**Background**

Fire brigades at oil harbours have to put foam and water on burning tanks from places where nobody can stand. They need a radio-controlled tracked robot that carries a large water monitor. Pumps well behind it feed it through hoses.

**Goals**

- Deliver 8,000 l/min as supplied, and 18,000 l/min after a simple workshop change, both with 8 bar at the nozzle.
- Throw at least 80 m at 8,000 l/min.
- Aim by radio at least 25° to each side and from 20° to 65° of elevation, with anything from a solid jet to fog.
- Stand unanchored on wet concrete (friction 0.55) at 8,000 l/min, at every side angle, from 35° elevation upward. The crew may anchor it for lower aims or more flow.
- Drive at 2.5 km/h or more, and tow hoses that drag with 2 kN on level ground.
- Run for 1.5 hours without a stop for energy.
- Stop and hold its position if the radio link fails.

**Constraints**

- Water, or ready-mixed foam solution, arrives through two hoses with Storz 150 couplings at up to 16 bar. A separate G2 line brings foam concentrate at 6 bar, up to 3 % of 8,000 l/min.
- In the station it stands by on a blue IEC 60309 supply, 230 V, 16 A.
- At most 2.6 m long and 2.0 m high at any aim, with the aerial stowed, so that it can work under pipe bridges. At most 1.1 m wide with the monitor facing ahead.
- At most 1,000 kg dry.
- Used outdoors and wet, with radiant heat of 5 kW/m² on its front.
- Ten machines a year, at a build cost of no more than €90,000 each.

---

## What the jet does to a one-tonne machine

At 8 bar the water leaves at √(2 × 800,000 / 1,000) = 40 m/s. So 133 kg/s pushes back with 5.3 kN, and 300 kg/s with 12 kN. The robot weighs about 900 kg, or 8.8 kN.

At 5.3 kN and 35° the tracks need a friction of 4.4 / (8.8 + 3.1) = 0.37 ahead, and by estimate under 0.44 at full slew, which wet concrete gives. At 12 kN and 20° they would need 11.3 / (8.8 + 4.1) = 0.87, which it doesn't. The controller therefore parks the barrel at 60°, works out the push from measured flow and pressure, and frees only angles that need less than 0.44. A key frees the rest once the blade is down and two lines are on the front shackles. With the lines splayed 45° and the jet at 15° and full slew, the worst one takes (10.0 + 5.8) / √2 = 11.2 kN, against the shackle's 2 t.

## A low monitor with its jet on the centre plane

On the roof the monitor would stand 738 mm higher and reach 2.27 m at 65°, over the height limit. It stands instead on a low apron ahead of the equipment box, with its elevation axis 688 mm above the floor.

A plain two-elbow monitor carries its barrel at least 260 mm to one side. At 12 kN and 20° that puts 11.3 × 0.26 = 2.9 kN m on the slewing drive. I lead the water out to the left and back through a return bend, so that the jet's line crosses both axes and its push turns neither.

The bends have a 146 mm bore on a 130 mm radius, which puts the return bend's outside 460 mm from the middle. Stock long-radius bends of 229 mm would make the robot 1.12 m wide. At full flow the water runs at 18 m/s; at 16 bar the 7 mm wall carries 1.6 × 146 / 14 = 17 MPa.

## Two inlets and their hoses

Parallel couplings would leave 7 mm between them. Each inlet turns out by 12°, which opens at least 76 mm for hands and spanners. A clapper in each coupling lets one hose work alone. Its 8 mm disc on a 122 mm seat sees about 115 MPa at 16 bar.

## Swivels that can be renewed

Water at 16 bar on the 166 mm seal pushes each swivel apart with 35 kN. Two rows of 38 stainless balls of 14 mm hold it. Body and tail are 420 stainless with hardened, ground races. They are screwed to the welded 316 pipes, because a race ground on a weldment could neither be trusted nor replaced. One tail serves both axes.

## One ring sets the flow

Water leaves between the nozzle body's lip and a conical baffle on a central stem. A 10 mm ring in front of the baffle gives a 7 mm gap for 8,000 l/min; moved behind it, the gap is 15 mm for 18,000. The baffle pulls with 1.6 × π/4 × 196² = 48 kN, which is 70 MPa in the stem's thread relief. A sliding sleeve shapes jet or fog. Concentrate travels through the hollow stem and leaves by twelve ports at the baffle's rim, where no water pressure is left to fight.

## Drives against what they must move

**Tracks.** The rubber belts, 180 mm wide, run on a ten-tooth sprocket of 115 mm pitch radius. The ground can hold 0.55 × 8.83 = 4.9 kN, or 280 N m a side. The hub motors give 450 N m and about 3 km/h. Peak reverse drive of 510 N m loads an idler with 2 × 4.45 = 8.9 kN; its recoil spring is preloaded to 9.3 kN.

**Slew.** A self-locking 160 N m gearmotor with a 17:64 gear pair gives about 570 N m. On a 10° side slope the barrel, an estimated 74 kg at 0.7 m with 25 kg of water at 1.1 m, asks for 780 × sin 10° = 135 N m; the rest is for seal drag.

**Elevation.** A 6 kN screw actuator has a lever of 142 mm at 15°, or 850 N m, and 133 mm at 75°, or 800 N m. An estimated 74 kg at 0.5 m and 25 kg of water at the tip need (363 + 212) × cos 15° = 555 N m at the low end; the rest is for seal drag.

**Blade.** A 50 mm cylinder at 160 bar pushes with 31 kN on a 110 mm lever. The cutting edge stands 15 mm below the blade, so that it bites.

## Energy, heat and stopping

Lead batteries for 12 kW over 1.5 h would weigh about 500 kg, and lithium packs would strain the cost aim. A 12 kW diesel uses some 6 l, and the tank holds nearly 10. It drives two pump sections of 18 l/min for tracks and blade. Two 12 V batteries feed the monitor's electric drives, so no oil hose crosses the swivels.

The front wall may reach an estimated 185 °C. The cabinet stands 42 mm behind it on stainless pillars, with a bright aluminium shield between and an air gap on each side.

A lost signal or the stop button opens a safety relay. The fuel solenoid shuts, the valves centre, the track brakes close, and worm and screws hold the monitor.

## Shapes for ten machines a year

The cost aim rules out dies and special running gear. Belts, hub motors, grease cylinders and hydraulics are bought. Chassis and box are laser-cut, folded and welded: S355 for loaded plates, S235 for square tube and track frames, DC01 for panels. This asks for flat profiles and stock thicknesses. Sprockets are cut from wear plate. Rollers, idlers and the blade's pins are turned from C45.

The waterway is 316 pipe with sand-cast bends; thirty elbows a year share one pattern. The nozzle's vane plate, body, sleeve, head and baffle are turned from 6061, which keeps weight off the barrel. The slewing wheel is 316 and its pinion bronze, a pair that tolerates water.

## Leads, assembly and service

The leads for elevation and nozzle rise in a conduit and loop over the slew axis to the elevation actuator. The nozzle's lead is clipped there and makes a second loop for elevation. Travel hoses pass down through the deck, above a steel tray.

Frames, feed pipe, apron and box are welded and painted first. Blade, tensioners, rollers, motors and belts follow. Tanks, batteries, cabinet and engine go in through the open roof. The swivels are closed by feeding balls through plugged holes; then come the nozzle and the dressed roof. Side doors, grease nipples and two drains serve upkeep.

## Check against the brief

- Flow: the gaps fit both settings; to be tested. Full flow needs an estimated 15 bar at the inlets, close to the 16 bar limit, so the losses must be worked out piece by piece before release.
- Throw of 80 m: to be tested; I expect about 90 m.
- Aim: met, ±30° for ±25° and 15° to 75° for 20° to 65°, by radio. Jet to fog: to be tested.
- Standing unanchored: 19° ahead and 31° at full slew by estimate; to be tested.
- Speed: met, 70 rpm × 0.72 m = 50 m/min, or 3 km/h for 2.5. Towing: met, 4.9 kN of grip for 2 kN of drag.
- Running time: met, over 2 h for 1.5 at 4 l/h.
- Stop on lost radio: met for tracks and monitor; even one 600 N m brake outholds the push of 8,000 l/min at 35°, 4.4 kN × 115 mm = 506 N m. Missed for the blade under a steep full jet. The jet itself is shut at the pump, as there is no shut-off or relief valve in the waterway.
- Hoses, concentrate line and station supply: met at the connections; concentrate flow to be tested.
- Length: met, 2.35 m of 2.6 at 15° with the sleeve forward. Width: met, 0.91 m of 1.1. Height: met, 1.75 m of 2.0 with the whip tied down; upright it reaches 2.01 m.
- Mass: met by estimate, 900 kg of 1,000; to be weighed.
- Heat: to be tested; I expect about 50 °C in the cabinet. The monitor's leads and drives, the lamps and the oil cooler on the hot wall have no shield; their temperatures must still be worked out.
- Wet use: not shown. Lamps, cameras and monitor drives are IP67, but the vented box needs a spray test.
- Cost: not costed; quotes must settle it against the €90,000. Bought running gear, flat plate work, one elbow pattern and a shared swivel tail serve it.

Weak spots: the belly is 135 mm up, but beside the belts the travel motors hang to 79 mm and their screws to 66 mm. The swivel screws reach an estimated 370 MPa of 450. With the blade down, a steep full jet opens its holding valve and sets the nose back on the tracks. That stays open: the blade needs a stronger cylinder or a mechanical lock.

design.py (build123d, millimetres) builds the pieces and their assembly, and ends with product, the parts list, where each made piece names the folder of its shop programs. Its other words: bodies: what moves as one, the first standing still; joins: how the copies of a body hold; joints: a tree, each at 0 in the pose drawn; stops: copies that meet at the end of a range; loops: pins that close a linkage; couples: gears, screws, belts and cables; rolls: how it runs on the floor; springs: their two ends; cables: drawn only; order: each copy with the way it comes from, and how far; show: about six seconds of the product at work; along: threaded on before the wire is fixed; digs: goes into the ground; yearly: how many are made in a year; spec: the ratings, loads, sizes and flows of such a product; drives: what moves each axis; tools: tool points with their payload; tolerances: datums, sizes and fits that matter, by piece. Part 1 of 6:

FILE: design.py
"""Tracked fire-fighting robot with a foam and water monitor. The monitor's end (-x) is the front, -y the left side."""
import math

from build123d import *


# Stock thicknesses
SKIN, SHEET, PLATE_5, PLATE_6, PLATE_8, PLATE_10, PLATE_13, PLATE_19 = 2.28, 3.04, 4.76, 6.35, 7.94, 9.53, 12.7, 19.05
SKIN_BEND, PLATE_BEND = 4, 8  # inside radii
SIDES = (-1, 1)  # left, right

# Metric screws: pitch, clearance hole, socket head's diameter, hexagon across flats, bolt head's and nut's height
PITCH = {3: 0.5, 4: 0.7, 5: 0.8, 6: 1, 8: 1.25, 10: 1.5, 12: 1.75, 16: 2, 20: 2.5}
CLEAR = {3: 3.4, 4: 4.5, 5: 5.5, 6: 6.6, 8: 9, 10: 11, 12: 13.5, 16: 17.5, 20: 22}
CAP_HEAD = {3: 5.5, 4: 7, 5: 8.5, 6: 10, 8: 13, 10: 16, 12: 18, 20: 30}
CAP_KEY = {3: 2.5, 4: 3, 5: 4, 6: 5, 8: 6, 10: 8, 12: 10, 20: 17}
FLATS = {5: 8, 6: 10, 8: 13, 10: 16, 12: 18, 16: 24, 20: 30}
BOLT_HEAD = {6: 4, 8: 5.3, 10: 6.4, 12: 7.5, 16: 10}
NUT_HEIGHT = {5: 4.7, 6: 5.2, 8: 6.8, 10: 8.4, 12: 10.8, 16: 14.8, 20: 18}

UP, DOWN, FRONT, REAR, LEFT, RIGHT = (0, 0, 1), (0, 0, -1), (-1, 0, 0), (1, 0, 0), (0, -1, 0), (0, 1, 0)
ON = (Align.CENTER, Align.CENTER, Align.MIN)
UNDER = (Align.CENTER, Align.CENTER, Align.MAX)


def polar(radius, angle):
    return radius * math.cos(math.radians(angle)), radius * math.sin(math.radians(angle))


def circle_of(radius, count, start=0):
    return [polar(radius, start + 360 * k / count) for k in range(count)]


def corners(a, b):
    """The four corners of a rectangle a by b round the origin."""
    return [(i * a / 2, j * b / 2) for i in SIDES for j in SIDES]


def facing(at, z_dir, x_dir=None):
    """The place at a point, with the piece's z along z_dir."""
    return Plane(at, x_dir=x_dir or (UP if abs(z_dir[0]) > 0.9 else REAR), z_dir=z_dir).location


def lengthwise(x, y, z, thick):
    """The place of a plate that stands along the machine, with its middle at y."""
    return facing((x, y + thick / 2, z), LEFT, REAR)


def crosswise(x, y, z):
    """The place of a plate that stands across the machine, with its front face at x."""
    return facing((x, y, z), REAR, RIGHT)


def outline(*points, plane=Plane.XY):
    """A closed sketch through the points; a third number rounds that corner."""
    with BuildSketch(plane) as sketch:
        with BuildLine():
            Polyline(*[p[:2] for p in points], close=True)
        make_face()
        for p in points:
            if len(p) == 3:
                fillet(sketch.vertices().sort_by_distance((*p[:2], 0))[0], p[2])
    return sketch.sketch


def half_section(*points):
    """The sketch of a turned piece from (diameter, z) pairs."""
    return outline(*[(p[0] / 2, *p[1:]) for p in points], plane=Plane.XZ)


def groove(rim, floor, start, width):
    """The four corners of a groove in a half section."""
    return (rim, start), (floor, start), (floor, start + width), (rim, start + width)


def folded(points, thick, radius, plane):
    """The section of a bent sheet whose middle runs through the points."""
    with BuildSketch(plane) as sketch:
        with BuildLine():
            FilletPolyline(*points, radius=radius + thick / 2)
        trace(line_width=thick)
    return sketch.sketch


def blind_tap(d, depth):
    """What a tap and its drill take out below z = 0."""
    with BuildPart() as hole:
        Cylinder(d / 2, depth, align=UNDER)
        Cylinder(round(d - PITCH[d], 1) / 2, depth + 2.5 * PITCH[d], align=UNDER)
    return hole.part


def blind_hole(d, depth):
    """What a drill takes out below z = 0, with its point."""
    with BuildPart() as hole:
        revolve(half_section((0, 0), (0, -depth - 0.3 * d), (d, -depth), (d, 0)), Axis.Z)
    return hole.part


def make_tube(outside, bore, length):
    with BuildPart() as tube:
        with BuildSketch():
            Circle(outside / 2)
            Circle(bore / 2, mode=Mode.SUBTRACT)
        extrude(amount=length)
    return tube.part


def make_square_tube(side, wall, radius, length):
    with BuildPart() as tube:
        with BuildSketch():
            RectangleRounded(side, side, radius)
            RectangleRounded(side - 2 * wall, side - 2 * wall, radius - wall, mode=Mode.SUBTRACT)
        extrude(amount=length)
    return tube.part


# ---------------------------------------------------------------- standard parts
BEARING_BORE, BEARING_D, BEARING_W, BEARING_SPLIT = 20, 47, 14, 28.6  # 6204-2RS
CLIP_GROOVE, CLIP_T, CLIP_SLOT = 49.5, 1.75, 1.85  # DIN 472 47
WHEEL_SEAT = BEARING_D - 0.02  # N7 for the turning outer rings
CLINCH = {4: (5.4, 7.9, 2), 6: (8.7, 11, 4)}  # clinch nuts: shank, body, height
LOCK_NUT = {8: 9.2, 10: 11.4, 12: 14.4}  # ISO 7040: height with the insert
SHAFT_CLIP = {12: (11.5, 1, 1.1), 25: (23.9, 1.2, 1.3)}  # DIN 471: groove, thickness, groove's width


def make_cap_screw(d, length):
    with BuildPart() as screw:
        revolve(half_section((0, -length), (d - 1.2, -length), (d, 0.6 - length), (d, 0), (CAP_HEAD[d], 0), (CAP_HEAD[d], 0.9 * d), (CAP_HEAD[d] - 0.18 * d, d), (0, d)), Axis.Z)
        with BuildSketch(Plane.XY.offset(d)):
            RegularPolygon(CAP_KEY[d] / 2, 6, major_radius=False)
        extrude(amount=-0.55 * d, mode=Mode.SUBTRACT)
    return screw.part


def make_button_screw(d, length):
    head, high = 1.75 * d, 0.55 * d
    with BuildPart() as screw:
        revolve(half_section((0, -length), (d - 1.2, -length), (d, 0.6 - length), (d, 0), (head, 0), (head, 0.45 * high, 0.4 * high), (0.75 * d, high), (0, high)), Axis.Z)
        with BuildSketch(Plane.XY.offset(high)):
            RegularPolygon(0.31 * d, 6, major_radius=False)
        extrude(amount=-0.6 * high, mode=Mode.SUBTRACT)
    return screw.part


def make_bolt(d, length):
    with BuildPart() as bolt:
        with BuildSketch():
            RegularPolygon(FLATS[d] / 2, 6, major_radius=False)
        extrude(amount=BOLT_HEAD[d])
        Cylinder(d / 2, length, align=UNDER)
        chamfer(bolt.edges().sort_by(Axis.Z)[0], 0.6)
    return bolt.part


def make_nut(d, height=None):
    with BuildPart() as nut:
        with BuildSketch():
            RegularPolygon(FLATS[d] / 2, 6, major_radius=False)
            Circle(d / 2, mode=Mode.SUBTRACT)
        extrude(amount=height or NUT_HEIGHT[d])
    return nut.part


def make_lock_nut(d):
    with BuildPart() as nut:
        add(make_nut(d))
        revolve(half_section((d, NUT_HEIGHT[d]), (0.94 * FLATS[d], NUT_HEIGHT[d]), (0.8 * FLATS[d], LOCK_NUT[d]), (d, LOCK_NUT[d])), Axis.Z)
    return nut.part


def make_clinch_nut(d):
    shank, body, high = CLINCH[d]
    with BuildPart() as nut:
        revolve(half_section((d, -0.9), (shank, -0.9), (shank, 0), (body, 0), (body, high), (d, high)), Axis.Z)
    return nut.part


def make_set_screw(d, length):
    """Also a headless plug."""
    with BuildPart() as screw:
        Cylinder(d / 2, length, align=UNDER)
        chamfer(screw.edges().sort_by(Axis.Z)[0], 0.6)
        with BuildSketch():
            RegularPolygon(d / 4, 6, major_radius=False)
        extrude(amount=-5, mode=Mode.SUBTRACT)
    return screw.part


def make_circlip(outside, inside, thick, gap):
    with BuildPart() as clip:
        with BuildSketch():
            Circle(outside / 2)
            Circle(inside / 2, mode=Mode.SUBTRACT)
            Rectangle(gap, outside, align=(Align.CENTER, Align.MAX), mode=Mode.SUBTRACT)
        extrude(amount=thick)
    return clip.part


def make_o_ring(bore, cord):
    with BuildPart() as ring:
        Torus((bore + cord) / 2, cord / 2)
    return ring.part


def make_grease_nipple():
    with BuildPart() as nipple:
        revolve(half_section((0, -5.5), (8, -5.5), (8, 3), (4.6, 4.5), (4.6, 6), (6.5, 7.5), (6.5, 8.5), (4, 10.5), (0, 10.5)), Axis.Z)
        with BuildSketch():
            RegularPolygon(4.5, 6, major_radius=False)
        extrude(amount=3)
    return nipple.part


def make_pin(d, grip):
    """A headed pin below z = 0, with a circlip groove after its grip."""
    floor, _, slot = SHAFT_CLIP[d]
    shank, end = d - 0.04, -grip - slot - 3
    with BuildPart() as pin:
        revolve(half_section((0, end), (shank - 1.6, end), (shank, end + 0.8), *groove(shank, floor, -grip - slot, slot), (shank, 0), (d + 6, 0), (d + 6, 3), (d + 4, 4), (0, 4)), Axis.Z)
    return pin.part


# ---------------------------------------------------------------- tracks
TRACK_Y = 330  # half the gauge
TRACK_W, TRACK_PITCH, TRACK_LINKS, SPROCKET_TEETH = 180, 72, 36, 10
WHEEL_X = (TRACK_LINKS - SPROCKET_TEETH) * TRACK_PITCH / 4  # sprocket behind the middle, idler ahead of it
BELT_IN, BELT_OUT, WHEEL_Z = 105, 127, 142  # radii: running face, carcass, tread
HORN_GAP, HORN_W, HORN_H, WINDOW_L = 27, 16, 16, 40
FRAME_W, FRAME_FRONT, FRAME_REAR, FRAME_LOW, FRAME_TOP = 140, -526, 277, 72, 226
FRAME_IN, FRAME_NOSE, NOSE_CUT = FRAME_W / 2 - PLATE_6, 55, 20  # the nose's upper corner clears the belt as the idler recoils
FRAME_WINDOW = (61, 177, 95, 42)  # x, z, length, height
ROLLER_XS, ROLLER_R, ROLLER_W, ROLLER_WAIST = (-318, -65, 188), 55, 120, 56
ROLLER_Z = WHEEL_Z - BELT_IN + ROLLER_R
ROLLER_SEAT, AXLE_BAR, AXLE_TAP = 39.5, 25.4, 18  # the seat counts from the roller's middle to each bearing
IDLER_W, IDLER_HUB, IDLER_SEAT, SPACER_L = 24, 84, 21, 9
FORK_IN = IDLER_SEAT + BEARING_W + SPACER_L  # the fork's legs fill the frame's width, and so locate the idler
FORK_LOW, FORK_STEP, FORK_TOP, FORK_BACK = -25, 10, 50, 110  # from the idler's axle; the legs step up over the first roller
GUIDE, GUIDE_XS, GUIDE_PLAY = (120, 18), (20, 50), 0.4  # the rails under and over each leg
# A grease cylinder behind the frame's window tensions the belt. It carries the recoil spring, caged on its own stud
ADJUSTER_Z, PLUNGER_D, ADJUSTER_D, ADJUSTER_STUD, ADJUSTER_FLANGE = 172, 32, 44, 20, 12
TAKE_UP, RECOIL = 25, 18  # the idler goes back so far with the grease let out, and against the spring
SPRING_D, SPRING_WIRE, SPRING_L, SPRING_FREE, SPRING_COILS = 80, 16, 264, 304, 11  # 9.3 kN as fitted, over twice the track's peak pull
PLUNGER_X = -WHEEL_X + FORK_BACK + PLATE_19
SPRING_X = PLUNGER_X + TAKE_UP + ADJUSTER_FLANGE
SEAT_X, SEAT_T, SEAT_PILOT, SEAT_BORE = SPRING_X + SPRING_L, 10, 40, 20.5
BULKHEAD_XS, NIPPLE_X = (SEAT_X + SEAT_T, 250), 45
NUT_X = BULKHEAD_XS[0] + PLATE_19 + 1
SLIDE_RAIL_XS = (-330, 270)  # it carries the belt's upper run, between the horns
MOTOR_SPIGOT, MOTOR_CIRCLE, MOTOR_FLANGE, MOTOR_HUB = 140, 158, 176, 138
MOTOR_Y = TRACK_Y - FRAME_W / 2  # the travel motor's seat
SPROCKET_SEAT = FRAME_W / 2 - PLATE_19 / 2
MOTOR_SCREWS, SPROCKET_SCREWS = circle_of(MOTOR_CIRCLE / 2, 6), circle_of(MOTOR_CIRCLE / 2, SPROCKET_TEETH, 90)
MOTOR_BACK, MOTOR_PORT, MOTOR_DRAIN = -80, (24, 22), 48  # each motor is turned so that its ports and case drain lie above its axis


def track_link(k):
    """The place of link k, on the line of the wheels' centres; its y points out of the loop."""
    straight, half = (TRACK_LINKS - SPROCKET_TEETH) / 2, TRACK_LINKS / 2
    run = k % half
    place = Pos(WHEEL_X - min(run, straight) * TRACK_PITCH, 0) * Rot(0, 0, max(run - straight, 0) * 360 / SPROCKET_TEETH)
    return Rot(0, 0, 180 * (k // half)) * place


def make_track():
    with BuildPart() as track:
        for side, stagger in zip(SIDES, (0, 0.5)):
            with BuildSketch():
                SlotCenterToCenter(2 * WHEEL_X, 2 * BELT_OUT)
                with Locations(*[track_link(k + stagger) for k in range(TRACK_LINKS)]):
                    add(outline((-21, BELT_OUT - 4), (21, BELT_OUT - 4), (13, WHEEL_Z), (-13, WHEEL_Z)))  # tread bar
                SlotCenterToCenter(2 * WHEEL_X, 2 * BELT_IN, mode=Mode.SUBTRACT)
            extrude(amount=side * TRACK_W / 2)
        for z in (HORN_GAP / 2, -HORN_GAP / 2 - HORN_W):
            with BuildSketch(Plane.XY.offset(z)):
                with Locations(*[track_link(k + 0.5) for k in range(TRACK_LINKS)]):
                    add(outline((-8, BELT_IN - HORN_H), (8, BELT_IN - HORN_H), (14, BELT_IN + 2), (-14, BELT_IN + 2)))  # guide horn
            extrude(amount=HORN_W)
        with BuildSketch():
            with Locations(*[track_link(k) * Pos(0, BELT_OUT) for k in range(TRACK_LINKS)]):
                Rectangle(WINDOW_L, 60)  # the sprocket's teeth enter here
        extrude(amount=HORN_GAP / 2 - 2, both=True, mode=Mode.SUBTRACT)
    return track.part


def frame_holes(pivot):
    with BuildSketch(Plane.XZ) as holes:
        with Locations(*[(x, ROLLER_Z) for x in ROLLER_XS]):
            Circle(CLEAR[10] / 2)
        if pivot:
            with Locations((PIVOT_X, PIVOT_Z)):
                Circle(17)  # the blade's shaft goes in here
    return holes.sketch


def nose_cut():
    back = FRAME_FRONT + NOSE_CUT
    return outline((FRAME_FRONT, FRAME_TOP), (FRAME_FRONT, FRAME_TOP - 30), (back, FRAME_TOP - 16), (back, FRAME_TOP), plane=Plane.XZ)


def track_frame(side):
    """The outer wall and the top, folded from one plate."""
    leg, top = side * (FRAME_W - PLATE_6) / 2, FRAME_TOP - PLATE_6 / 2
    with BuildPart() as frame:
        extrude(folded([(leg, FRAME_LOW), (leg, top), (-side * (FRAME_IN + 2), top)], PLATE_6, PLATE_BEND, Plane.YZ.offset(FRAME_FRONT)), FRAME_REAR - FRAME_FRONT, REAR)
        fillet(frame.edges().filter_by(Axis.Y).group_by(Axis.Z)[0].sort_by(Axis.X)[0], FRAME_NOSE)
        with BuildSketch(Plane.XZ):
            with Locations(FRAME_WINDOW[:2]):
                RectangleRounded(*FRAME_WINDOW[2:], 6)
        extrude(amount=FRAME_W, both=True, mode=Mode.SUBTRACT)
        extrude(frame_holes(side > 0), FRAME_W, both=True, mode=Mode.SUBTRACT)
        extrude(nose_cut(), FRAME_W, both=True, mode=Mode.SUBTRACT)
        with BuildSketch(Plane.XY.offset(FRAME_TOP)):
            with Locations((FRAME_FRONT, 0)):
                RectangleRounded(370, 66, 12)  # for the idler and the horns
        extrude(amount=-PLATE_6, mode=Mode.SUBTRACT)
    return frame.part


def make_frame_wall():
    """A track frame's inner wall"""
    top = FRAME_TOP - PLATE_6
    with BuildPart() as wall:
        extrude(outline((FRAME_FRONT, FRAME_LOW, FRAME_NOSE), (FRAME_REAR, FRAME_LOW), (FRAME_REAR, top), (FRAME_FRONT, top), plane=Plane.XZ), PLATE_6 / 2, both=True)
        extrude(frame_holes(True), PLATE_6, both=True, mode=Mode.SUBTRACT)
        extrude(nose_cut(), PLATE_6, both=True, mode=Mode.SUBTRACT)
    return wall.part


def make_left_track_frame():
    return track_frame(-1)


def make_right_track_frame():
    return track_frame(1)


def make_slide_rail():
    (front, rear), high = SLIDE_RAIL_XS, WHEEL_Z + BELT_IN - 0.5 - FRAME_TOP
    with BuildPart() as rail:
        extrude(outline((front, 0), (rear, 0), (rear, 8), (rear - 50, high, 60), (front + 50, high, 60), (front, 8)), PLATE_19, UP)
    return rail.part


def make_motor_plate():
    """It laps the frame's wall, and the rear cross member ends in it"""
    lap, low, top = FRAME_REAR - 68 - WHEEL_X, FRAME_LOW - WHEEL_Z + 4, 82
    with BuildPart() as plate:
        with BuildSketch():
            add(outline((lap, low, 8), (0, low), (0, top), (FRAME_REAR - WHEEL_X - 8, top, 8), (FRAME_REAR - WHEEL_X - 24, 64, 8), (lap, 64, 8)))
            Circle(98)
            Circle(MOTOR_SPIGOT / 2, mode=Mode.SUBTRACT)
            with Locations(*MOTOR_SCREWS):
                Circle(CLEAR[10] / 2, mode=Mode.SUBTRACT)
            with Locations((CROSS_XS[2] - WHEEL_X, CROSS_LOW + CROSS / 2 + 0.2 - WHEEL_Z)):
                RectangleRounded(CROSS + 0.4, CROSS + 0.4, CROSS_R, mode=Mode.SUBTRACT)
        extrude(amount=PLATE_19)
    return plate.part


def make_bulkhead():
    """Its lower corners are cut away for a roller's flanges."""
    top = FRAME_TOP - PLATE_6 - ADJUSTER_Z
    side = [(22, -44), (35, -30), (FRAME_IN, -30), (FRAME_IN, top - 12), (FRAME_IN - 12, top)]
    with BuildPart() as plate:
        with BuildSketch():
            add(outline(*side, *[(-u, v) for u, v in side[::-1]]))
            Circle(SEAT_PILOT / 2 + 0.4, mode=Mode.SUBTRACT)
        extrude(amount=PLATE_19)
    return plate.part


def make_idler_guide():
    with BuildPart() as guide:
        Box(*GUIDE, PLATE_13, align=ON)
    return guide.part


def wheel_bore(half, seat):
    """The bore of a wheel from +z to -z, with a circlip groove outside each bearing."""
    clip = seat + BEARING_W
    return ((BEARING_D + 2, half), (WHEEL_SEAT, half - 1), *groove(WHEEL_SEAT, CLIP_GROOVE, clip + CLIP_SLOT, -CLIP_SLOT),
            *groove(WHEEL_SEAT, CLIP_GROOVE, -clip, -CLIP_SLOT), (WHEEL_SEAT, 1 - half), (BEARING_D + 2, -half))


def make_idler():
    side = [(70, IDLER_HUB / 2), (74, IDLER_W / 2), (2 * BELT_IN - 6, IDLER_W / 2), (2 * BELT_IN, IDLER_W / 2 - 3)]
    with BuildPart() as idler:
        revolve(half_section(*[(d, -z) for d, z in side], *side[::-1], *wheel_bore(IDLER_HUB / 2, IDLER_SEAT)), Axis.Z)
    return idler.part


def make_roller():
    side = [(2 * ROLLER_R - 4, ROLLER_W / 2), (2 * ROLLER_R, ROLLER_W / 2 - 2), (2 * ROLLER_R, 39), (ROLLER_WAIST, 39)]
    with BuildPart() as roller:
        revolve(half_section(*[(d, -z) for d, z in side], *side[::-1], *wheel_bore(ROLLER_W / 2, ROLLER_SEAT)), Axis.Z)
    return roller.part


def make_roller_axle():
    side = [(0, FRAME_IN), (BEARING_BORE - 2, FRAME_IN), (BEARING_BORE, FRAME_IN - 1), (BEARING_BORE, ROLLER_SEAT), (AXLE_BAR, ROLLER_SEAT)]
    with BuildPart() as axle:
        revolve(half_section(*[(d, -z) for d, z in side], *side[::-1]), Axis.Z)
        with Locations(facing((0, 0, FRAME_IN), UP), facing((0, 0, -FRAME_IN), DOWN)):
            add(blind_tap(10, AXLE_TAP), mode=Mode.SUBTRACT)
    return axle.part


def make_idler_axle():
    with BuildPart() as axle:
        Cylinder(BEARING_BORE / 2, 2 * FRAME_IN - 0.8)
        chamfer(axle.edges().filter_by(GeomType.CIRCLE), 1)
    return axle.part


def make_idler_spacer():
    return make_tube(25.4, 20.5, SPACER_L)


def make_idler_sleeve():
    return make_tube(25.4, 20.5, 2 * IDLER_SEAT)


def make_fork_leg():
    end = FORK_BACK + PLATE_19
    with BuildPart() as leg:
        with BuildSketch():
            add(outline((FORK_LOW, FORK_LOW, 8), (48, FORK_LOW, 8), (83, FORK_STEP, 8), (end, FORK_STEP), (end, FORK_TOP, 4), (FORK_LOW, FORK_TOP, 8)))
            Circle(BEARING_BORE / 2 + 0.15, mode=Mode.SUBTRACT)
        extrude(amount=PLATE_19)
    return leg.part


def make_fork_back():
    with BuildPart() as back:
        with BuildSketch():
            with Locations((0, WHEEL_Z + FORK_STEP - ADJUSTER_Z)):
                Rectangle(2 * FORK_IN, 50, align=(Align.CENTER, Align.MIN))
            Circle(8, mode=Mode.SUBTRACT)  # M16
        extrude(amount=PLATE_19)
    return back.part


def make_adjuster_barrel():
    """From the spring's front end. Its shoulder meets the seat at the end of the recoil, and grease comes in through its stud."""
    shoulder, nipple = SPRING_L - RECOIL, NIPPLE_X - SPRING_X
    with BuildPart() as barrel:
        revolve(half_section((PLUNGER_D + 0.1, -ADJUSTER_FLANGE), (SPRING_D - 2, -ADJUSTER_FLANGE), (SPRING_D - 2, 0), (ADJUSTER_D, 0), (ADJUSTER_D, shoulder), (ADJUSTER_STUD, shoulder),
                             (ADJUSTER_STUD, nipple - 12), (17, nipple - 10), (17, nipple + 10), (0, nipple + 10), (0, 100), (PLUNGER_D + 0.1, 100)), Axis.Z)
        with Locations(facing((6, 0, nipple), REAR)):
            Cylinder(8, 5, align=ON, mode=Mode.SUBTRACT)
            Hole(4, 8)  # M8 x 1
    return barrel.part


def make_adjuster_plunger():
    end = ADJUSTER_FLANGE + 100
    with BuildPart() as plunger:
        revolve(half_section((0, -18), (14, -18), (16, -17), (16, 0), (PLUNGER_D, 0), (PLUNGER_D, end), (0, end)), Axis.Z)
    return plunger.part


def make_spring_seat():
    end = NUT_X - SEAT_X
    with BuildPart() as seat:
        revolve(half_section((SEAT_BORE, 0), (SPRING_D - 2, 0), (SPRING_D - 2, SEAT_T), (SEAT_PILOT, SEAT_T), (SEAT_PILOT, end - 2), (SEAT_PILOT - 4, end), (SEAT_BORE, end)), Axis.Z)
    return seat.part


def make_recoil_spring():
    return make_tube(SPRING_D, SPRING_D - 2 * SPRING_WIRE, SPRING_L)


def make_sprocket():
    with BuildPart() as sprocket:
        with BuildSketch():
            Circle(BELT_IN - 0.05)
            with PolarLocations(0, SPROCKET_TEETH, 90):
                add(outline((100, -19), (124, -8, 5), (124, 8, 5), (100, 19)))
            Circle(MOTOR_HUB / 2 + 0.25, mode=Mode.SUBTRACT)
            with Locations(*SPROCKET_SCREWS):
                Circle(CLEAR[10] / 2, mode=Mode.SUBTRACT)
        extrude(amount=PLATE_19)
    return sprocket.part


def make_travel_motor():
    with BuildPart() as motor:
        revolve(half_section((0, MOTOR_BACK), (126, MOTOR_BACK, 6), (126, -PLATE_13), (MOTOR_SPIGOT - 0.06, -PLATE_13), (MOTOR_SPIGOT - 0.06, 0), (MOTOR_FLANGE, 0),
                             (MOTOR_FLANGE, 16), (80, 16), (80, 120), (0, 120)), Axis.Z)
        with Locations(*[(*p, 16) for p in MOTOR_SCREWS]):
            Hole(5, 16)
        with Locations(*[(s * MOTOR_PORT[0], MOTOR_PORT[1], MOTOR_BACK) for s in SIDES]):
            Cylinder(12, 10, align=UNDER)  # G1/2 ports
        with Locations((0, MOTOR_DRAIN, MOTOR_BACK)):
            Cylinder(9, 10, align=UNDER)  # case drain
    return motor.part


def make_travel_hub():
    with BuildPart() as hub:
        revolve(half_section((80.1, 16.1), (146, 16.1), (146, 44), (MOTOR_FLANGE, 44), (MOTOR_FLANGE, SPROCKET_SEAT), (MOTOR_HUB, SPROCKET_SEAT), (MOTOR_HUB, 146, 8),
                             (104, 146), (98, 152), (0, 152), (0, 120.1), (80.1, 120.1)), Axis.Z)
        with Locations(*[(*p, SPROCKET_SEAT) for p in SPROCKET_SCREWS]):
            Hole(5, SPROCKET_SEAT - 44)
        with BuildSketch(Plane.XY.offset(152)):
            with Locations(*circle_of(32, 2, 90)):
                RegularPolygon(8, 6)  # oil plugs
        extrude(amount=4)
    return hub.part


# ---------------------------------------------------------------- chassis
CROSS, CROSS_R, CROSS_XS, CROSS_LOW = 76.2, 10, (-215, 165, 320), 135
CROSS_TOP = CROSS_LOW + CROSS
BEAM_IN = 220  # from the middle to each beam's inner face
BEAM_HOLES, BEAM_HOLE = (-380, -155, 65, 280), (150, 72, 352)  # x; length, height, z
BEAM_REAR_LOW = 322
BEAM_BOLTS, GUSSET_BOLT = [(x, 395) for x in (-53, 565)], (-78, 228)  # the rear bolts carry the hose guard, the others are spare
BOX_FRONT, BOX_REAR, BOX_Y, BOX_LOW, BOX_TOP = -255, 635, 400, 450, 1150
APRON_FRONT, APRON_Y, APRON_TOP = -630, 272, 412  # the low deck under the monitor
GUSSET_Y = APRON_Y - 9
SLEW_X, FEED_Z = -490, 340
FEED_D, FEED_WALL, INLET_Y = 165.1, 9.525, 111  # 6 inch threaded pipe
BORE, PIPE_D, BEND_R = 146, 160, 130  # the cast waterway
PEDESTAL_R, PEDESTAL_ARC = 136, 270
STAND_W, STAND_YS, STAND_FOOT, STAND_WEB = 132, (150, 254), (56, 104), 3.42  # the slew drive's stand
STAND_Y, STAND_L = sum(STAND_YS) / 2, STAND_YS[1] - STAND_YS[0]
STAND_BOLTS = [(u, STAND_Y + v) for u, v in corners(STAND_W + 40, 70)]
# The jet pushes back with 5.3 kN at 8,000 l/min and 12 kN at 18,000, with 8 bar at the nozzle; the tracks grip wet concrete with a friction of 0.55.
# The controller parks the barrel at 60 degrees, works the push out from the measured flow and pressure, and frees only angles that need under 0.44 with the water aboard:
# 5.3 kN down to 19 degrees ahead and 31 at full slew, 12 kN down to 47 and 54. The anchor key frees the whole range; the crew turns it once the blade
# is down and two lines, splayed 45 degrees, are fast to the shackles. The water is shut at the pump, slowly, which spares the hoses a hammer
TETHER_D, TETHER_R, TETHER_Y, TETHER_NOTCH = 18, 22, 122, (30, 205)  # the apron's edge runs round each pin, and is notched so deep and so far out for the splayed line
TETHERS = [(APRON_FRONT + TETHER_R - SLEW_X, s * TETHER_Y) for s in SIDES]  # from the slew axis
SHACKLE_PIN, SHACKLE_BOW, SHACKLE_EYE, SHACKLE_JAW, SHACKLE_INSIDE = 16, 13.5, 32, 22, (51, 32)  # 2 t bow shackle: length and width inside
# A tray shields the travel hoses from below and behind; it and its screws stay above the cross members' underside
TRAY_LOW, TRAY_TOP, TRAY_Y, TRAY_REAR, TRAY_BEND, TRAY_EAR = CROSS_LOW + 6, 245, 176, 534, 9, (549, 589)
GUARD_NUT = 6  # thin nuts, welded to its ears, pass the inlets as it is lifted in
LEDGE, LEDGE_X = (46, 230), CROSS_XS[2] + CROSS / 2
LEDGE_SCREWS = [(30, y) for y in (-95, 0, 95)]
PIVOT_X, PIVOT_Z, PIVOT_D = -330, 178, 24.96  # the blade's pivot


def make_cross_member():
    return make_square_tube(CROSS, PLATE_6, CROSS_R, 2 * MOTOR_Y)


def make_beam():
    under = APRON_TOP - PLATE_10
    with BuildPart() as beam:
        with BuildSketch():
            add(outline((-600, under), (-600, under - 14), (-490, under - 50, 30), (-470, 270, 30), (-375, CROSS_LOW, 30), (374, CROSS_LOW, 6), (374, 218, 20), (410, 262, 30), (530, 262, 20),
                        (560, BEAM_REAR_LOW, 20), (BOX_REAR, BEAM_REAR_LOW, 8), (BOX_REAR, BOX_LOW), (BOX_FRONT + 1, BOX_LOW), (BOX_FRONT + 1, under)))
            with Locations(*[(x, BEAM_HOLE[2]) for x in BEAM_HOLES]):
                SlotOverall(*BEAM_HOLE[:2], mode=Mode.SUBTRACT)
            with Locations(*[(x, CROSS_TOP) for x in CROSS_XS]):
                Rectangle(CROSS + 0.4, 2 * CROSS, align=(Align.CENTER, Align.MAX), mode=Mode.SUBTRACT)
            with Locations((PIVOT_X, PIVOT_Z)):
                Circle(12.6, mode=Mode.SUBTRACT)
            with Locations(*BEAM_BOLTS):
                Circle(CLEAR[12] / 2, mode=Mode.SUBTRACT)
        extrude(amount=PLATE_10)
    return beam.part


def make_pipe_saddle():
    with BuildPart() as saddle:
        with BuildSketch():
            add(outline((-92, CROSS_TOP - FEED_Z), (92, CROSS_TOP - FEED_Z), (92, -45, 6), (-92, -45, 6)))
            Circle(FEED_D / 2, mode=Mode.SUBTRACT)
        extrude(amount=PLATE_10)
    return saddle.part


def make_rear_plate():
    with BuildPart() as plate:
        with BuildSketch():
            add(outline((-BEAM_IN, BEAM_REAR_LOW), (BEAM_IN, BEAM_REAR_LOW), (BEAM_IN, BOX_LOW), (-BEAM_IN, BOX_LOW)))
            with Locations(*[(s * INLET_Y, FEED_Z - 50) for s in SIDES]):
                SlotCenterToCenter(100, FEED_D + 0.4, rotation=90, mode=Mode.SUBTRACT)
        extrude(amount=PLATE_10)
    return plate.part


def make_apron():
    front, rear, (deep, far), near = APRON_FRONT - SLEW_X, BOX_FRONT - SLEW_X, TETHER_NOTCH, TETHER_Y + TETHER_R
    side = [(front, near, TETHER_R), (front + deep, near, 7), (front + deep, far, 15), (front, far + deep, 10), (front, APRON_Y, 30), (rear, APRON_Y)]
    with BuildPart() as apron:
        with BuildSketch():
            add(outline(*[(x, -y, *r) for x, y, *r in side], *side[::-1]))
            with Locations((rear, 0)):
                SlotCenterToCenter(2 * rear, FEED_D + 4, mode=Mode.SUBTRACT)
            with Locations(*STAND_BOLTS):
                Circle(5, mode=Mode.SUBTRACT)  # M10
            with Locations(*TETHERS):
                Circle(TETHER_D / 2, mode=Mode.SUBTRACT)
        extrude(amount=PLATE_10)
    return apron.part


def make_shackle():
    """It hangs on its upper eye, with the bow toward -x."""
    length, width = SHACKLE_INSIDE
    eye, bow, centre = (SHACKLE_JAW + SHACKLE_BOW) / 2, (width + SHACKLE_BOW) / 2, width / 2 - length - SHACKLE_PIN / 2
    lean = math.degrees(math.asin(bow / math.hypot(centre, eye)) - math.atan2(eye, -centre))
    with BuildPart() as shackle:
        with BuildLine(Plane.XZ.shift_origin((0, 0, -SHACKLE_JAW / 2))) as path:
            arc = CenterArc((centre, 0), bow, 90 - lean, 180 + 2 * lean)
            Line((0, eye), arc @ 0)
            Line(arc @ 1, (0, -eye))
        with BuildSketch(path.wire() ^ 0):
            Circle(SHACKLE_BOW / 2 - 0.2)
        sweep(path=path.wire())
        with Locations(*[(0, 0, s * eye - SHACKLE_JAW / 2) for s in SIDES]):
            Cylinder(SHACKLE_EYE / 2, SHACKLE_BOW)
        with Locations((0, 0, 2 * SHACKLE_BOW)):
            CounterBoreHole(SHACKLE_PIN / 2, 12.5, SHACKLE_BOW)  # a flat seat for the pin's collar
    return shackle.part


def make_shackle_pin():
    with BuildPart() as pin:
        revolve(half_section((0, -SHACKLE_JAW - SHACKLE_BOW), (SHACKLE_PIN, -SHACKLE_JAW - SHACKLE_BOW), (SHACKLE_PIN, -SHACKLE_JAW), (SHACKLE_PIN - 0.3, 1 - SHACKLE_JAW), (SHACKLE_PIN - 0.3, SHACKLE_BOW),
                             (24, SHACKLE_BOW), (24, SHACKLE_BOW + 5), (0, SHACKLE_BOW + 5)), Axis.Z)
        with BuildSketch(Plane.XZ):
            with Locations((0, SHACKLE_BOW + 13)):
                Circle(11)
                Circle(3.5, mode=Mode.SUBTRACT)
        extrude(amount=3.5, both=True)
    return pin.part


def make_gusset():
    with BuildPart() as gusset:
        extrude(outline((-200, 0), (0, 0), (0, 248), (-98, 248, 15), (-200, 103, 30)), PLATE_6, UP)
        with Locations((*GUSSET_BOLT, PLATE_6)):
            Hole(CLEAR[12] / 2)
    return gusset.part


def make_guard_ledge():
    with BuildPart() as ledge:
        Box(*LEDGE, PLATE_13, align=(Align.MIN, Align.CENTER, Align.MIN))
        with Locations(*[(*p, PLATE_13) for p in LEDGE_SCREWS]):
            Hole(5)  # M10
    return ledge.part


def make_hose_guard():
    """A floor, a rear wall with a notch for the drain pipe, and an ear up to each beam."""
    floor, wall, ear, (front, rear) = TRAY_LOW + PLATE_5 / 2, TRAY_REAR + PLATE_5 / 2, BEAM_IN - PLATE_5 / 2, TRAY_EAR
    low, top = TRAY_LOW + 2 * PLATE_5 + TRAY_BEND + 5, BEAM_BOLTS[1][1] + 18
    with BuildPart() as guard:
        extrude(folded([(LEDGE_X + 2, floor), (wall, floor), (wall, TRAY_TOP)], PLATE_5, TRAY_BEND, Plane.XZ), TRAY_Y, both=True)
        extrude(folded([(rear, -ear), (wall, -ear), (wall, ear), (rear, ear)], PLATE_5, TRAY_BEND, Plane.XY.offset(low)), TRAY_TOP - low, UP)
        for s in SIDES:
            extrude(outline((front, TRAY_TOP), (rear, TRAY_TOP), (rear, top, 10), (front, top, 10), plane=Plane.XZ.offset(s * ear)), PLATE_5 / 2, both=True)
        with BuildSketch(Plane.YZ.offset(wall)):
            with Locations((0, TRAY_TOP)):
                SlotCenterToCenter(2 * (TRAY_TOP - DRAIN_Z), DRAIN_D + 6, rotation=90)
        extrude(amount=PLATE_5, both=True, mode=Mode.SUBTRACT)
        with Locations(*[(LEDGE_X + x, y, TRAY_LOW + PLATE_5) for x, y in LEDGE_SCREWS]):
            Hole(CLEAR[10] / 2, PLATE_5)
        with Locations(facing((BEAM_BOLTS[1][0], 0, BEAM_BOLTS[1][1]), RIGHT)):
            Hole(CLEAR[12] / 2)
    return guard.part


def make_pedestal():
    with BuildPart() as ring:
        with BuildSketch(Plane.XZ):
            with Locations((PEDESTAL_R, 0)):
                Rectangle(PLATE_6, FEED_Z + BEND_R - APRON_TOP, align=(Align.MAX, Align.MIN))
        revolve(axis=Axis.Z, revolution_arc=PEDESTAL_ARC)
    return ring.part


# ---------------------------------------------------------------- blade
BLADE_UP, BLADE_REACH, BLADE_H, BLADE_FLANGE, BLADE_W = 22, 432, 125, 48, 820
BLADE_DIG = 4  # degrees below the floor, to brace the robot; a steep jet opens the holding valve and sets the nose back on the tracks
EDGE_H, EDGE_PROUD, EDGE_LAND, EDGE_BEVEL = 50.8, 15, 3, 45  # the cutting edge stands below the lower flange, so that it bites
BLADE_MID = (BLADE_H + EDGE_PROUD) / 2
ARM_Y, BLADE_TUBE, BLADE_BORE, BLADE_TUBE_L = 190, 50.8, 30, 432
BUSH_D, BUSH_L, BUSH_FLANGE, BUSH_LIP = 32, 25, 39, 3.5
RAM_Y, RAM_LEVER, RAM_LEAN, RAM_EYE, RAM_STROKE = 130, 110, 11, 30, 50  # the blade's cylinder
RAM_TIP = Vector(PIVOT_X + polar(RAM_LEVER, 90 - RAM_LEAN)[0], RAM_Y, PIVOT_Z + polar(RAM_LEVER, 90 - RAM_LEAN)[1])
RAM_CLOSED, RAM_PORTS = 460, (55, 135)
RAM_FOOT = RAM_TIP + Vector(RAM_CLOSED, 0, 0)
LUG_Y = RAM_EYE / 2 + 0.5 + PLATE_10 / 2
RAM_GRIP, PIVOT_GRIP = 2 * LUG_Y + PLATE_10 + 0.8, 2 * (BEAM_IN + PLATE_10) + 1.2


def make_blade():
    lip = (BLADE_H - EDGE_PROUD - PLATE_6) / 2
    with BuildPart() as blade:
        extrude(folded([(BLADE_FLANGE, lip), (PLATE_6 / 2, lip), (PLATE_6 / 2, -lip), (BLADE_FLANGE, -lip)], PLATE_6, PLATE_BEND, Plane.XY), BLADE_W / 2, both=True)
    return blade.part


def make_cutting_edge():
    bevel = (PLATE_10 - EDGE_LAND) / math.tan(math.radians(EDGE_BEVEL))
    with BuildPart() as edge:
        extrude(outline((0, 0), (0, EDGE_LAND), (bevel, PLATE_10), (EDGE_H, PLATE_10), (EDGE_H, 0), plane=Plane.YZ), BLADE_W / 2, both=True)
    return edge.part


def make_blade_arm():
    x, z = PLATE_6 - BLADE_REACH, BLADE_MID - PIVOT_Z
    with BuildPart() as arm:
        with BuildSketch():
            add(outline((x, z - 38), (x + 60, z - 12, 60), (9, -29), (-9, 29), (x + 60, z + 46, 60), (x, z + 38)))
            Circle(42)
            Circle(BLADE_TUBE / 2 + 0.15, mode=Mode.SUBTRACT)
        extrude(amount=PLATE_19)
    return arm.part


def make_blade_tube():
    half = BLADE_TUBE_L / 2
    side = [(BLADE_TUBE, half), (BUSH_D + 1, half), (BUSH_D, half - 0.5), (BUSH_D, half - BUSH_L), (BLADE_BORE, half - BUSH_L)]
    with BuildPart() as tube:
        revolve(half_section(*[(d, -z) for d, z in side], *side[::-1]), Axis.Z)
    return tube.part


def make_blade_lever():
    with BuildPart() as lever:
        with BuildSketch():
            Circle(42)
            with Locations((0, RAM_LEVER)):
                Circle(28)
            add(outline((-40, 0), (40, 0), (26, RAM_LEVER), (-26, RAM_LEVER)))
            Circle(BLADE_TUBE / 2 + 0.15, mode=Mode.SUBTRACT)
            with Locations((0, RAM_LEVER)):
                Circle(12.6, mode=Mode.SUBTRACT)
        extrude(amount=PLATE_10)
    return lever.part


def make_cylinder_lug():
    """It straddles the cross member."""
    foot, x = CROSS_TOP - RAM_FOOT.Z, CROSS_XS[1] - RAM_FOOT.X
    front, rear = x - CROSS / 2 - 22, x + CROSS / 2 + 22
    with BuildPart() as lug:
        with BuildSketch():
            add(outline((front, foot - 60, 8), (rear, foot - 60, 8), (rear, foot + 10, 20), (20, 16), (-26, 0), (-26, -36, 20), (front, foot + 10, 20)))
            Circle(28)
            Circle(12.6, mode=Mode.SUBTRACT)
            with Locations((x, foot)):
                Rectangle(CROSS + 0.4, CROSS, align=(Align.CENTER, Align.MAX), mode=Mode.SUBTRACT)
        extrude(amount=PLATE_10)
    return lug.part


def make_blade_bush():
    with BuildPart() as bush:
        revolve(half_section((25.04, BUSH_LIP), (BUSH_FLANGE, BUSH_LIP), (BUSH_FLANGE, 0), (BUSH_D + 0.05, 0), (BUSH_D + 0.05, BUSH_LIP - BUSH_L), (25.04, BUSH_LIP - BUSH_L)), Axis.Z)
    return bush.part


def make_cylinder_pin():
    return make_pin(25, RAM_GRIP)


def make_pivot_shaft():
    floor, _, slot = SHAFT_CLIP[25]
    end = PIVOT_GRIP / 2 + slot + 3
    side = [(0, end), (PIVOT_D - 1.6, end), (PIVOT_D, end - 0.8), *groove(PIVOT_D, floor, PIVOT_GRIP / 2 + slot, -slot)]
    with BuildPart() as shaft:
        revolve(half_section(*[(d, -z) for d, z in side], *side[::-1]), Axis.Z)
    return shaft.part


def make_cylinder_barrel():
    front, floor = RAM_CLOSED - 110, 51
    with BuildPart() as barrel:
        revolve(half_section((0, 29), (60, 29, 2), (60, front, 2), (30.1, front), (30.1, floor + 40 + RAM_STROKE), (50, floor + 40 + RAM_STROKE), (50, floor), (0, floor)), Axis.Z)
        Box(40, RAM_EYE, 30, align=ON)
        with Locations(Rot(90, 0, 0)):
            Cylinder(25, RAM_EYE)
            Hole(12.6)
        with Locations(*[facing((27, 0, z), REAR) for z in RAM_PORTS]):
            Cylinder(12, 14, align=ON)  # G3/8 ports
    return barrel.part


def make_cylinder_rod():
    with BuildPart() as rod:
        revolve(half_section((0, 51), (49.9, 51), (49.9, 91), (30, 91), (30, RAM_CLOSED - 20), (0, RAM_CLOSED - 20)), Axis.Z)
        with Locations(Pos(0, 0, RAM_CLOSED) * Rot(90, 0, 0)):
            Cylinder(26, RAM_EYE + 0.2)
            Hole(12.6)
    return rod.part


# ---------------------------------------------------------------- inlets and feed pipe
DRUM_X, DRUM_D, DRUM_WALL, DRUM_L, DRUM_SET = 380, 215.9, 7.938, 410, 55  # the pipes end DRUM_SET from its axis
FEED_FRONT = SLEW_X + BEND_R
G6, G6_PITCH, STUB_THREAD = 163.83, 2.309, 22  # G6 thread of the Storz 150 couplings
NECK_X, KNEE_X, SPLAY, STUB_L = DRUM_X + DRUM_SET, 525, 12, 156  # the inlets turn outward at a mitre, which leaves room for hands and spanners between the hoses
NECK_L, REAR_PLATE_X = KNEE_X - NECK_X, 500
STORZ_D, STORZ_LUGS, STORZ_L = 215, 160, 56  # Storz 150: 160 between the lugs
CLAPPER_D, CLAPPER_T, CLAPPER_EYE = 128, 8, 11  # with one hose coupled, the other inlet's clapper holds the whole pressure
CLAPPER_AT, CLAPPER_OPEN = (CLAPPER_D / 2, 0, STUB_THREAD - CLAPPER_T - CLAPPER_EYE / 2 - 1), 55  # its hinge lies behind its rim, clear of the seat
FLANGE_D, FLANGE_T, FLANGE_CIRCLE = 285, 22, 240  # DN150 PN16
FLANGE_SCREWS = circle_of(FLANGE_CIRCLE / 2, 8, 22.5)
# No fit lies on a weldment: a loose spigot centres each part that is screwed to one, and an O-ring in that part's face seals, squeezed 23 %
LIP_D, LIP_L, LIP_BORE, FACE_SEAL, FACE_CORD, FACE_GROOVE = 152, 4, 152.5, 172, 3.5, (4.8, 2.7)
BASE_Z, BASE_T = FEED_Z + BEND_R, 27
G14, G14_PITCH, G12, G12_PITCH = 13.16, 1.337, 20.955, 1.814  # Rp1/4 for the pressure sensor, Rp1/2 for the flow sensor and the drains
BRANCH_PLAY = 0.3  # of a pipe in the hole that it is welded into
SENSOR_X, FLOW_SENSOR_X = 20, -130
DRAIN_HOLE, DRAIN_D, DRAIN_WALL, DRAIN_BEND, DRAIN_END, DRAIN_TAP = 19, 26.9, 4, 38, 552, 16  # a 3/4 inch pipe takes the manifold's drain to the rear, where its valve is free to turn
DRAIN_Z = FEED_Z - DRUM_D / 2 - DRAIN_BEND


def make_manifold():
    with BuildPart() as drum:
        Cylinder(DRUM_D / 2, DRUM_L)
        Hole(DRUM_D / 2 - DRUM_WALL)
        with Locations(facing((0, 0, 0), FRONT), *[facing((0, 0, s * INLET_Y), REAR) for s in SIDES]):
            Cylinder((FEED_D + BRANCH_PLAY) / 2, DRUM_D, align=ON, mode=Mode.SUBTRACT)
        with Locations(facing((0, DRUM_D / 2, 0), RIGHT)):
            Hole(DRAIN_HOLE / 2, 20)  # the drain, at the lowest point
    return drum.part


def make_drain_elbow():
    with BuildPart() as elbow:
        with BuildSketch():
            Circle(DRAIN_D / 2)
            Circle(DRAIN_D / 2 - DRAIN_WALL, mode=Mode.SUBTRACT)
        revolve(axis=Axis((DRAIN_BEND, 0, 0), RIGHT), revolution_arc=90)
    return elbow.part


def make_drain_pipe():
    with BuildPart() as pipe:
        add(make_tube(DRAIN_D, DRAIN_D - 2 * DRAIN_WALL, DRAIN_END - DRUM_X - DRAIN_BEND))
        with Locations(facing((0, 0, 0), DOWN)):
            Hole(G12 / 2, DRAIN_TAP)
    return pipe.part


def make_manifold_cap():
    with BuildPart() as cap:
        Cylinder(DRUM_D / 2 - 4, PLATE_13, align=ON)
    return cap.part


def make_feed_pipe():
    with BuildPart() as pipe:
        add(make_tube(FEED_D, FEED_D - 2 * FEED_WALL, DRUM_X - DRUM_SET - FEED_FRONT))
        with Locations(facing((FEED_D / 2, 0, SENSOR_X - FEED_FRONT), REAR)):
            Hole(G14 / 2, 20)
        with Locations(facing((FEED_D / 2, 0, FLOW_SENSOR_X - FEED_FRONT), REAR)):
            Hole(G12 / 2, 20)
    return pipe.part


def make_inlet_neck():
    with BuildPart() as neck:
        add(make_tube(FEED_D, FEED_D - 2 * FEED_WALL, NECK_L + 20))
        split(bisect_by=Plane(Pos(0, 0, NECK_L) * Rot(0, SPLAY / 2, 0)), keep=Keep.BOTTOM)
    return neck.part


def make_inlet_stub():
    bore, start = FEED_D - 2 * FEED_WALL, STUB_L - STUB_THREAD
    with BuildPart() as stub:
        revolve(half_section((bore, -20), (FEED_D, -20), (FEED_D, start), (G6 - 3.6, start), (G6 - 3.6, start + 5), (G6, start + 5), (G6, STUB_L - 2), (G6 - 4, STUB_L), (bore, STUB_L)), Axis.Z)
        split(bisect_by=Plane(Rot(0, -SPLAY / 2, 0)))
    return stub.part


def make_storz_coupling():
    face = STORZ_L - 12
    with BuildPart() as coupling:
        revolve(half_section((G6, 0), (184, 0), (184, 16), (STORZ_D, 22), (STORZ_D, face, 3), (196, face), (196, face - 8), (150, face - 8), (150, face), (122, face),
                             (122, STUB_THREAD), (G6, STUB_THREAD)), Axis.Z)
        with BuildSketch(Plane.XY.offset(face - 8)):
            Circle(STORZ_LUGS / 2 + 12)
            Circle(STORZ_LUGS / 2, mode=Mode.SUBTRACT)
            add([outline((0, 0), polar(120, a - 16), polar(120, a + 16)) for a in (30, 150, 270)], mode=Mode.INTERSECT)  # the three lugs
        extrude(amount=20)
        with Locations(*[(CLAPPER_AT[0] + CLAPPER_EYE / 2, s * 17, CLAPPER_AT[2]) for s in SIDES]):
            Box(5, 8, STUB_THREAD - CLAPPER_AT[2], align=(Align.MAX, Align.CENTER, Align.MIN))  # the clapper's bearings
            with Locations(facing((-CLAPPER_EYE / 2, 0, 0), RIGHT)):
                Cylinder(CLAPPER_EYE / 2, 8)
        with Locations(facing(CLAPPER_AT, RIGHT)):
            Cylinder(3, 30)
    return coupling.part


def make_clapper():
    with BuildPart() as clapper:
        with BuildSketch(Plane.XY.offset(STUB_THREAD)):
            Circle(CLAPPER_D / 2)
        extrude(amount=-CLAPPER_T)
        with Locations(Pos(-2, 0, 0) * Pos(CLAPPER_AT)):
            Box(10, 25.6, CLAPPER_EYE, align=(Align.MAX, Align.CENTER, Align.MIN))  # the eye's web
        with Locations(facing(CLAPPER_AT, RIGHT)):
            Cylinder(CLAPPER_EYE / 2, 25.6)
            Hole(3.05)
    return clapper.part


def make_pressure_sensor():
    with BuildPart() as sensor:
        Cylinder(G14 / 2, 10, align=UNDER)
        Cylinder(11, 45, align=ON)
    return sensor.part


def make_flow_sensor():
    with BuildPart() as sensor:
        revolve(half_section((0, -36), (14, -36, 4), (14, -12), (G12, -12), (G12, 0), (24, 0), (24, 18), (34, 18), (34, 66, 3), (0, 66)), Axis.Z)
        with BuildSketch(Plane.XY.offset(4)):
            RegularPolygon(13.5, 6, major_radius=False)
        extrude(amount=12)
    return sensor.part


def make_bend(angle):
    """A cast bend that starts up z and turns toward x."""
    with BuildPart() as bend:
        with BuildSketch():
            Circle(PIPE_D / 2)
            Circle(BORE / 2, mode=Mode.SUBTRACT)
        revolve(axis=Axis((BEND_R, 0, 0), RIGHT), revolution_arc=angle)
    return bend.part


def make_elbow():
    return make_bend(90)


def make_base_flange():
    with BuildPart() as flange:
        revolve(half_section((BORE, 0), (FLANGE_D, 0), (FLANGE_D, BASE_T - 1), (FLANGE_D - 2, BASE_T), (LIP_BORE + 2, BASE_T), (LIP_BORE, BASE_T - 1),
                             (LIP_BORE, BASE_T - LIP_L - 1), (BORE, BASE_T - LIP_L - 1)), Axis.Z)
        with Locations(*[(*p, BASE_T) for p in FLANGE_SCREWS]):
            Hole(10)  # M20
    return flange.part


# ---------------------------------------------------------------- swivels: the same tail, balls and seals serve both axes
# Bodies and tails are hardened and ground as loose pieces and screwed to the welded pipes, so that they can be renewed
SPOOL_L, SWIVEL_D, TAIL_D, TAIL_L = 120, 204, 174, 89
SWIVEL_FLANGE, SWIVEL_FLANGE_T, SWIVEL_CIRCLE, SWIVEL_PLATE = 236, 12, 220, 240

SWIVEL_SCREW_COUNT = 24  # M8 a flange, of stainless class 70, tightened to 17 N m
SWIVEL_SCREWS = circle_of(SWIVEL_CIRCLE / 2, SWIVEL_SCREW_COUNT, 180 / SWIVEL_SCREW_COUNT)
BALL_D, BALLS, RACES, RACE_D = 14, 38, (41, 63), 174.3  # places count from the tail's face
RACE_R, CONTACT = 7.25, 40  # the two grooves' centres stand apart, so that the balls take the water's thrust at this angle, well down the flanks
RACE_SHIFT = polar(RACE_R - BALL_D / 2, CONTACT)[0]
TAIL_RACE, BODY_RACE, BODY_BORE = RACE_D + 2 * RACE_SHIFT, RACE_D - 2 * RACE_SHIFT, 2 * RACE_D - TAIL_D
NOSE_D, NOSE_AT, NOSE_BORE = 166, 73.5, 166.3  # the water seal sits on a thinner nose, and passes the races untouched
DUST_AT, SEAL_AT, SEAL_W, SEAL_DEPTH = 19, 79, 6.2, 4.1  # grooves for O-rings of 5 cord: 18 % squeeze, 77 % fill
NIPPLE_ANGLE, WEEP_ANGLE, WEEP_AT, WEEP_D = 180, 90, 72.5, 3
PLUG_D, PLUG_PITCH, PLUG_L, PLUG_ANGLES = 16, 1.5, 10, (270, 0)
HORN_Z, HORN_DIP, ELEVATION = 802, 26, 47  # the return bend's upper end and slope; the barrel's angle as it stands
HORN_Y = -BEND_R - SPOOL_L
TILT_X, TILT_Z = SLEW_X - polar(2 * BEND_R, HORN_DIP)[0], HORN_Z - polar(2 * BEND_R, HORN_DIP)[1]  # the elevation axis
FOOT_Z, SECTOR_Z = BASE_Z + BASE_T, HORN_Z - BEND_R - PLATE_19
SWIVEL_LS = (SECTOR_Z - FOOT_Z, SPOOL_L - 2 * PLATE_13)  # from face to face: slew, elevation
DRAIN_TURN, DRAIN_BOSS = 168, 94  # the drain's boss: its angle along the return bend plus 12, and its face below the bend's plane
LIP = ((BORE, -LIP_L), (LIP_D - 1, -LIP_L), (LIP_D, 0.5 - LIP_L), (LIP_D, 0))


def cut_race(d, z):
    with BuildPart() as race:
        with Locations((0, 0, z)):
            Torus(d / 2, RACE_R)
    return race.part


def face_groove(seal):
    """The groove above z = 0 for an O-ring of that bore, which the water presses outward."""
    outside = seal + 2 * FACE_CORD
    return make_tube(outside, outside - 2 * FACE_GROOVE[0], FACE_GROOVE[1])


def on_swivel(length, angle, at):
    """A place on the body's outside, that far from the tail's face."""
    return Rot(0, 0, angle) * facing((SWIVEL_D / 2, 0, length - at), REAR)


def nipple_seat(length):
    return on_swivel(length, NIPPLE_ANGLE, sum(RACES) / 2)


def swivel_body(length, flange, thick, screws, size):
    mouth, step, floor = (length - at - 1 for at in (SWIVEL_FLANGE_T, NOSE_AT, TAIL_L))
    with BuildPart() as body:
        revolve(half_section(*LIP, (flange, 0), (flange, thick - 1), (flange - 2, thick), (SWIVEL_D, thick), (SWIVEL_D, mouth - 1), (SWIVEL_D - 2, mouth), (BODY_BORE + 2.5, mouth), (BODY_BORE, mouth - 3.5),
                             (BODY_BORE, step), (NOSE_BORE + 2.5, step), (NOSE_BORE, step - 3.5), (NOSE_BORE, floor), (BORE, floor)), Axis.Z)
        add(face_groove(FACE_SEAL), mode=Mode.SUBTRACT)
        with Locations(*[(*p, thick) for p in screws]):
            Hole(CLEAR[size] / 2, thick)
        for at, angle in zip(RACES, PLUG_ANGLES):
            add(cut_race(BODY_RACE, length - at), mode=Mode.SUBTRACT)
            with Locations(on_swivel(length, angle, at)):
                Hole(PLUG_D / 2, 18)  # the balls go in here
        with Locations(nipple_seat(length)):
            Hole(4, 8)  # M8 x 1
            Hole(3.5, 18)
        with Locations(on_swivel(length, WEEP_ANGLE, WEEP_AT)):
            Hole(WEEP_D / 2, 16)  # lets out old grease, and any water that passes the seal
    return body.part


def make_slew_body():
    return swivel_body(SWIVEL_LS[0], FLANGE_D, FLANGE_T, FLANGE_SCREWS, 20)


def make_swivel_body():
    return swivel_body(SWIVEL_LS[1], SWIVEL_FLANGE, SWIVEL_FLANGE_T, SWIVEL_SCREWS, 8)


def make_swivel_tail():
    with BuildPart() as tail:
        revolve(half_section(*LIP, (SWIVEL_FLANGE, 0), (SWIVEL_FLANGE, SWIVEL_FLANGE_T - 1), (SWIVEL_FLANGE - 2, SWIVEL_FLANGE_T), (TAIL_D, SWIVEL_FLANGE_T),
                             *groove(TAIL_D, BODY_BORE - 2 * SEAL_DEPTH, DUST_AT, SEAL_W), (TAIL_D, NOSE_AT), (NOSE_D, NOSE_AT),
                             *groove(NOSE_D, NOSE_BORE - 2 * SEAL_DEPTH, SEAL_AT, SEAL_W), (NOSE_D, TAIL_L - 1), (NOSE_D - 2, TAIL_L), (BORE, TAIL_L)), Axis.Z)
        add([face_groove(FACE_SEAL), *[cut_race(TAIL_RACE, at) for at in RACES]], mode=Mode.SUBTRACT)
        with Locations(*[(*p, SWIVEL_FLANGE_T) for p in SWIVEL_SCREWS]):
            Hole(CLEAR[8] / 2)
    return tail.part


def swivel_seat():
    """The holes of a plate that is welded to a bend's end and takes a swivel's flange."""
    with BuildSketch() as holes:
        Circle(LIP_BORE / 2)
        with Locations(*SWIVEL_SCREWS):
            Circle(4)  # M8
    return holes.sketch


def make_swivel_plate():
    with BuildPart() as plate:
        with BuildSketch():
            Circle(SWIVEL_PLATE / 2)
            add(swivel_seat(), mode=Mode.SUBTRACT)
        extrude(amount=PLATE_13)
    return plate.part


def make_ball():
    with BuildPart() as ball:
        Sphere(BALL_D / 2)
    return ball.part


def make_spool():
    return make_tube(PIPE_D, BORE, SPOOL_L)
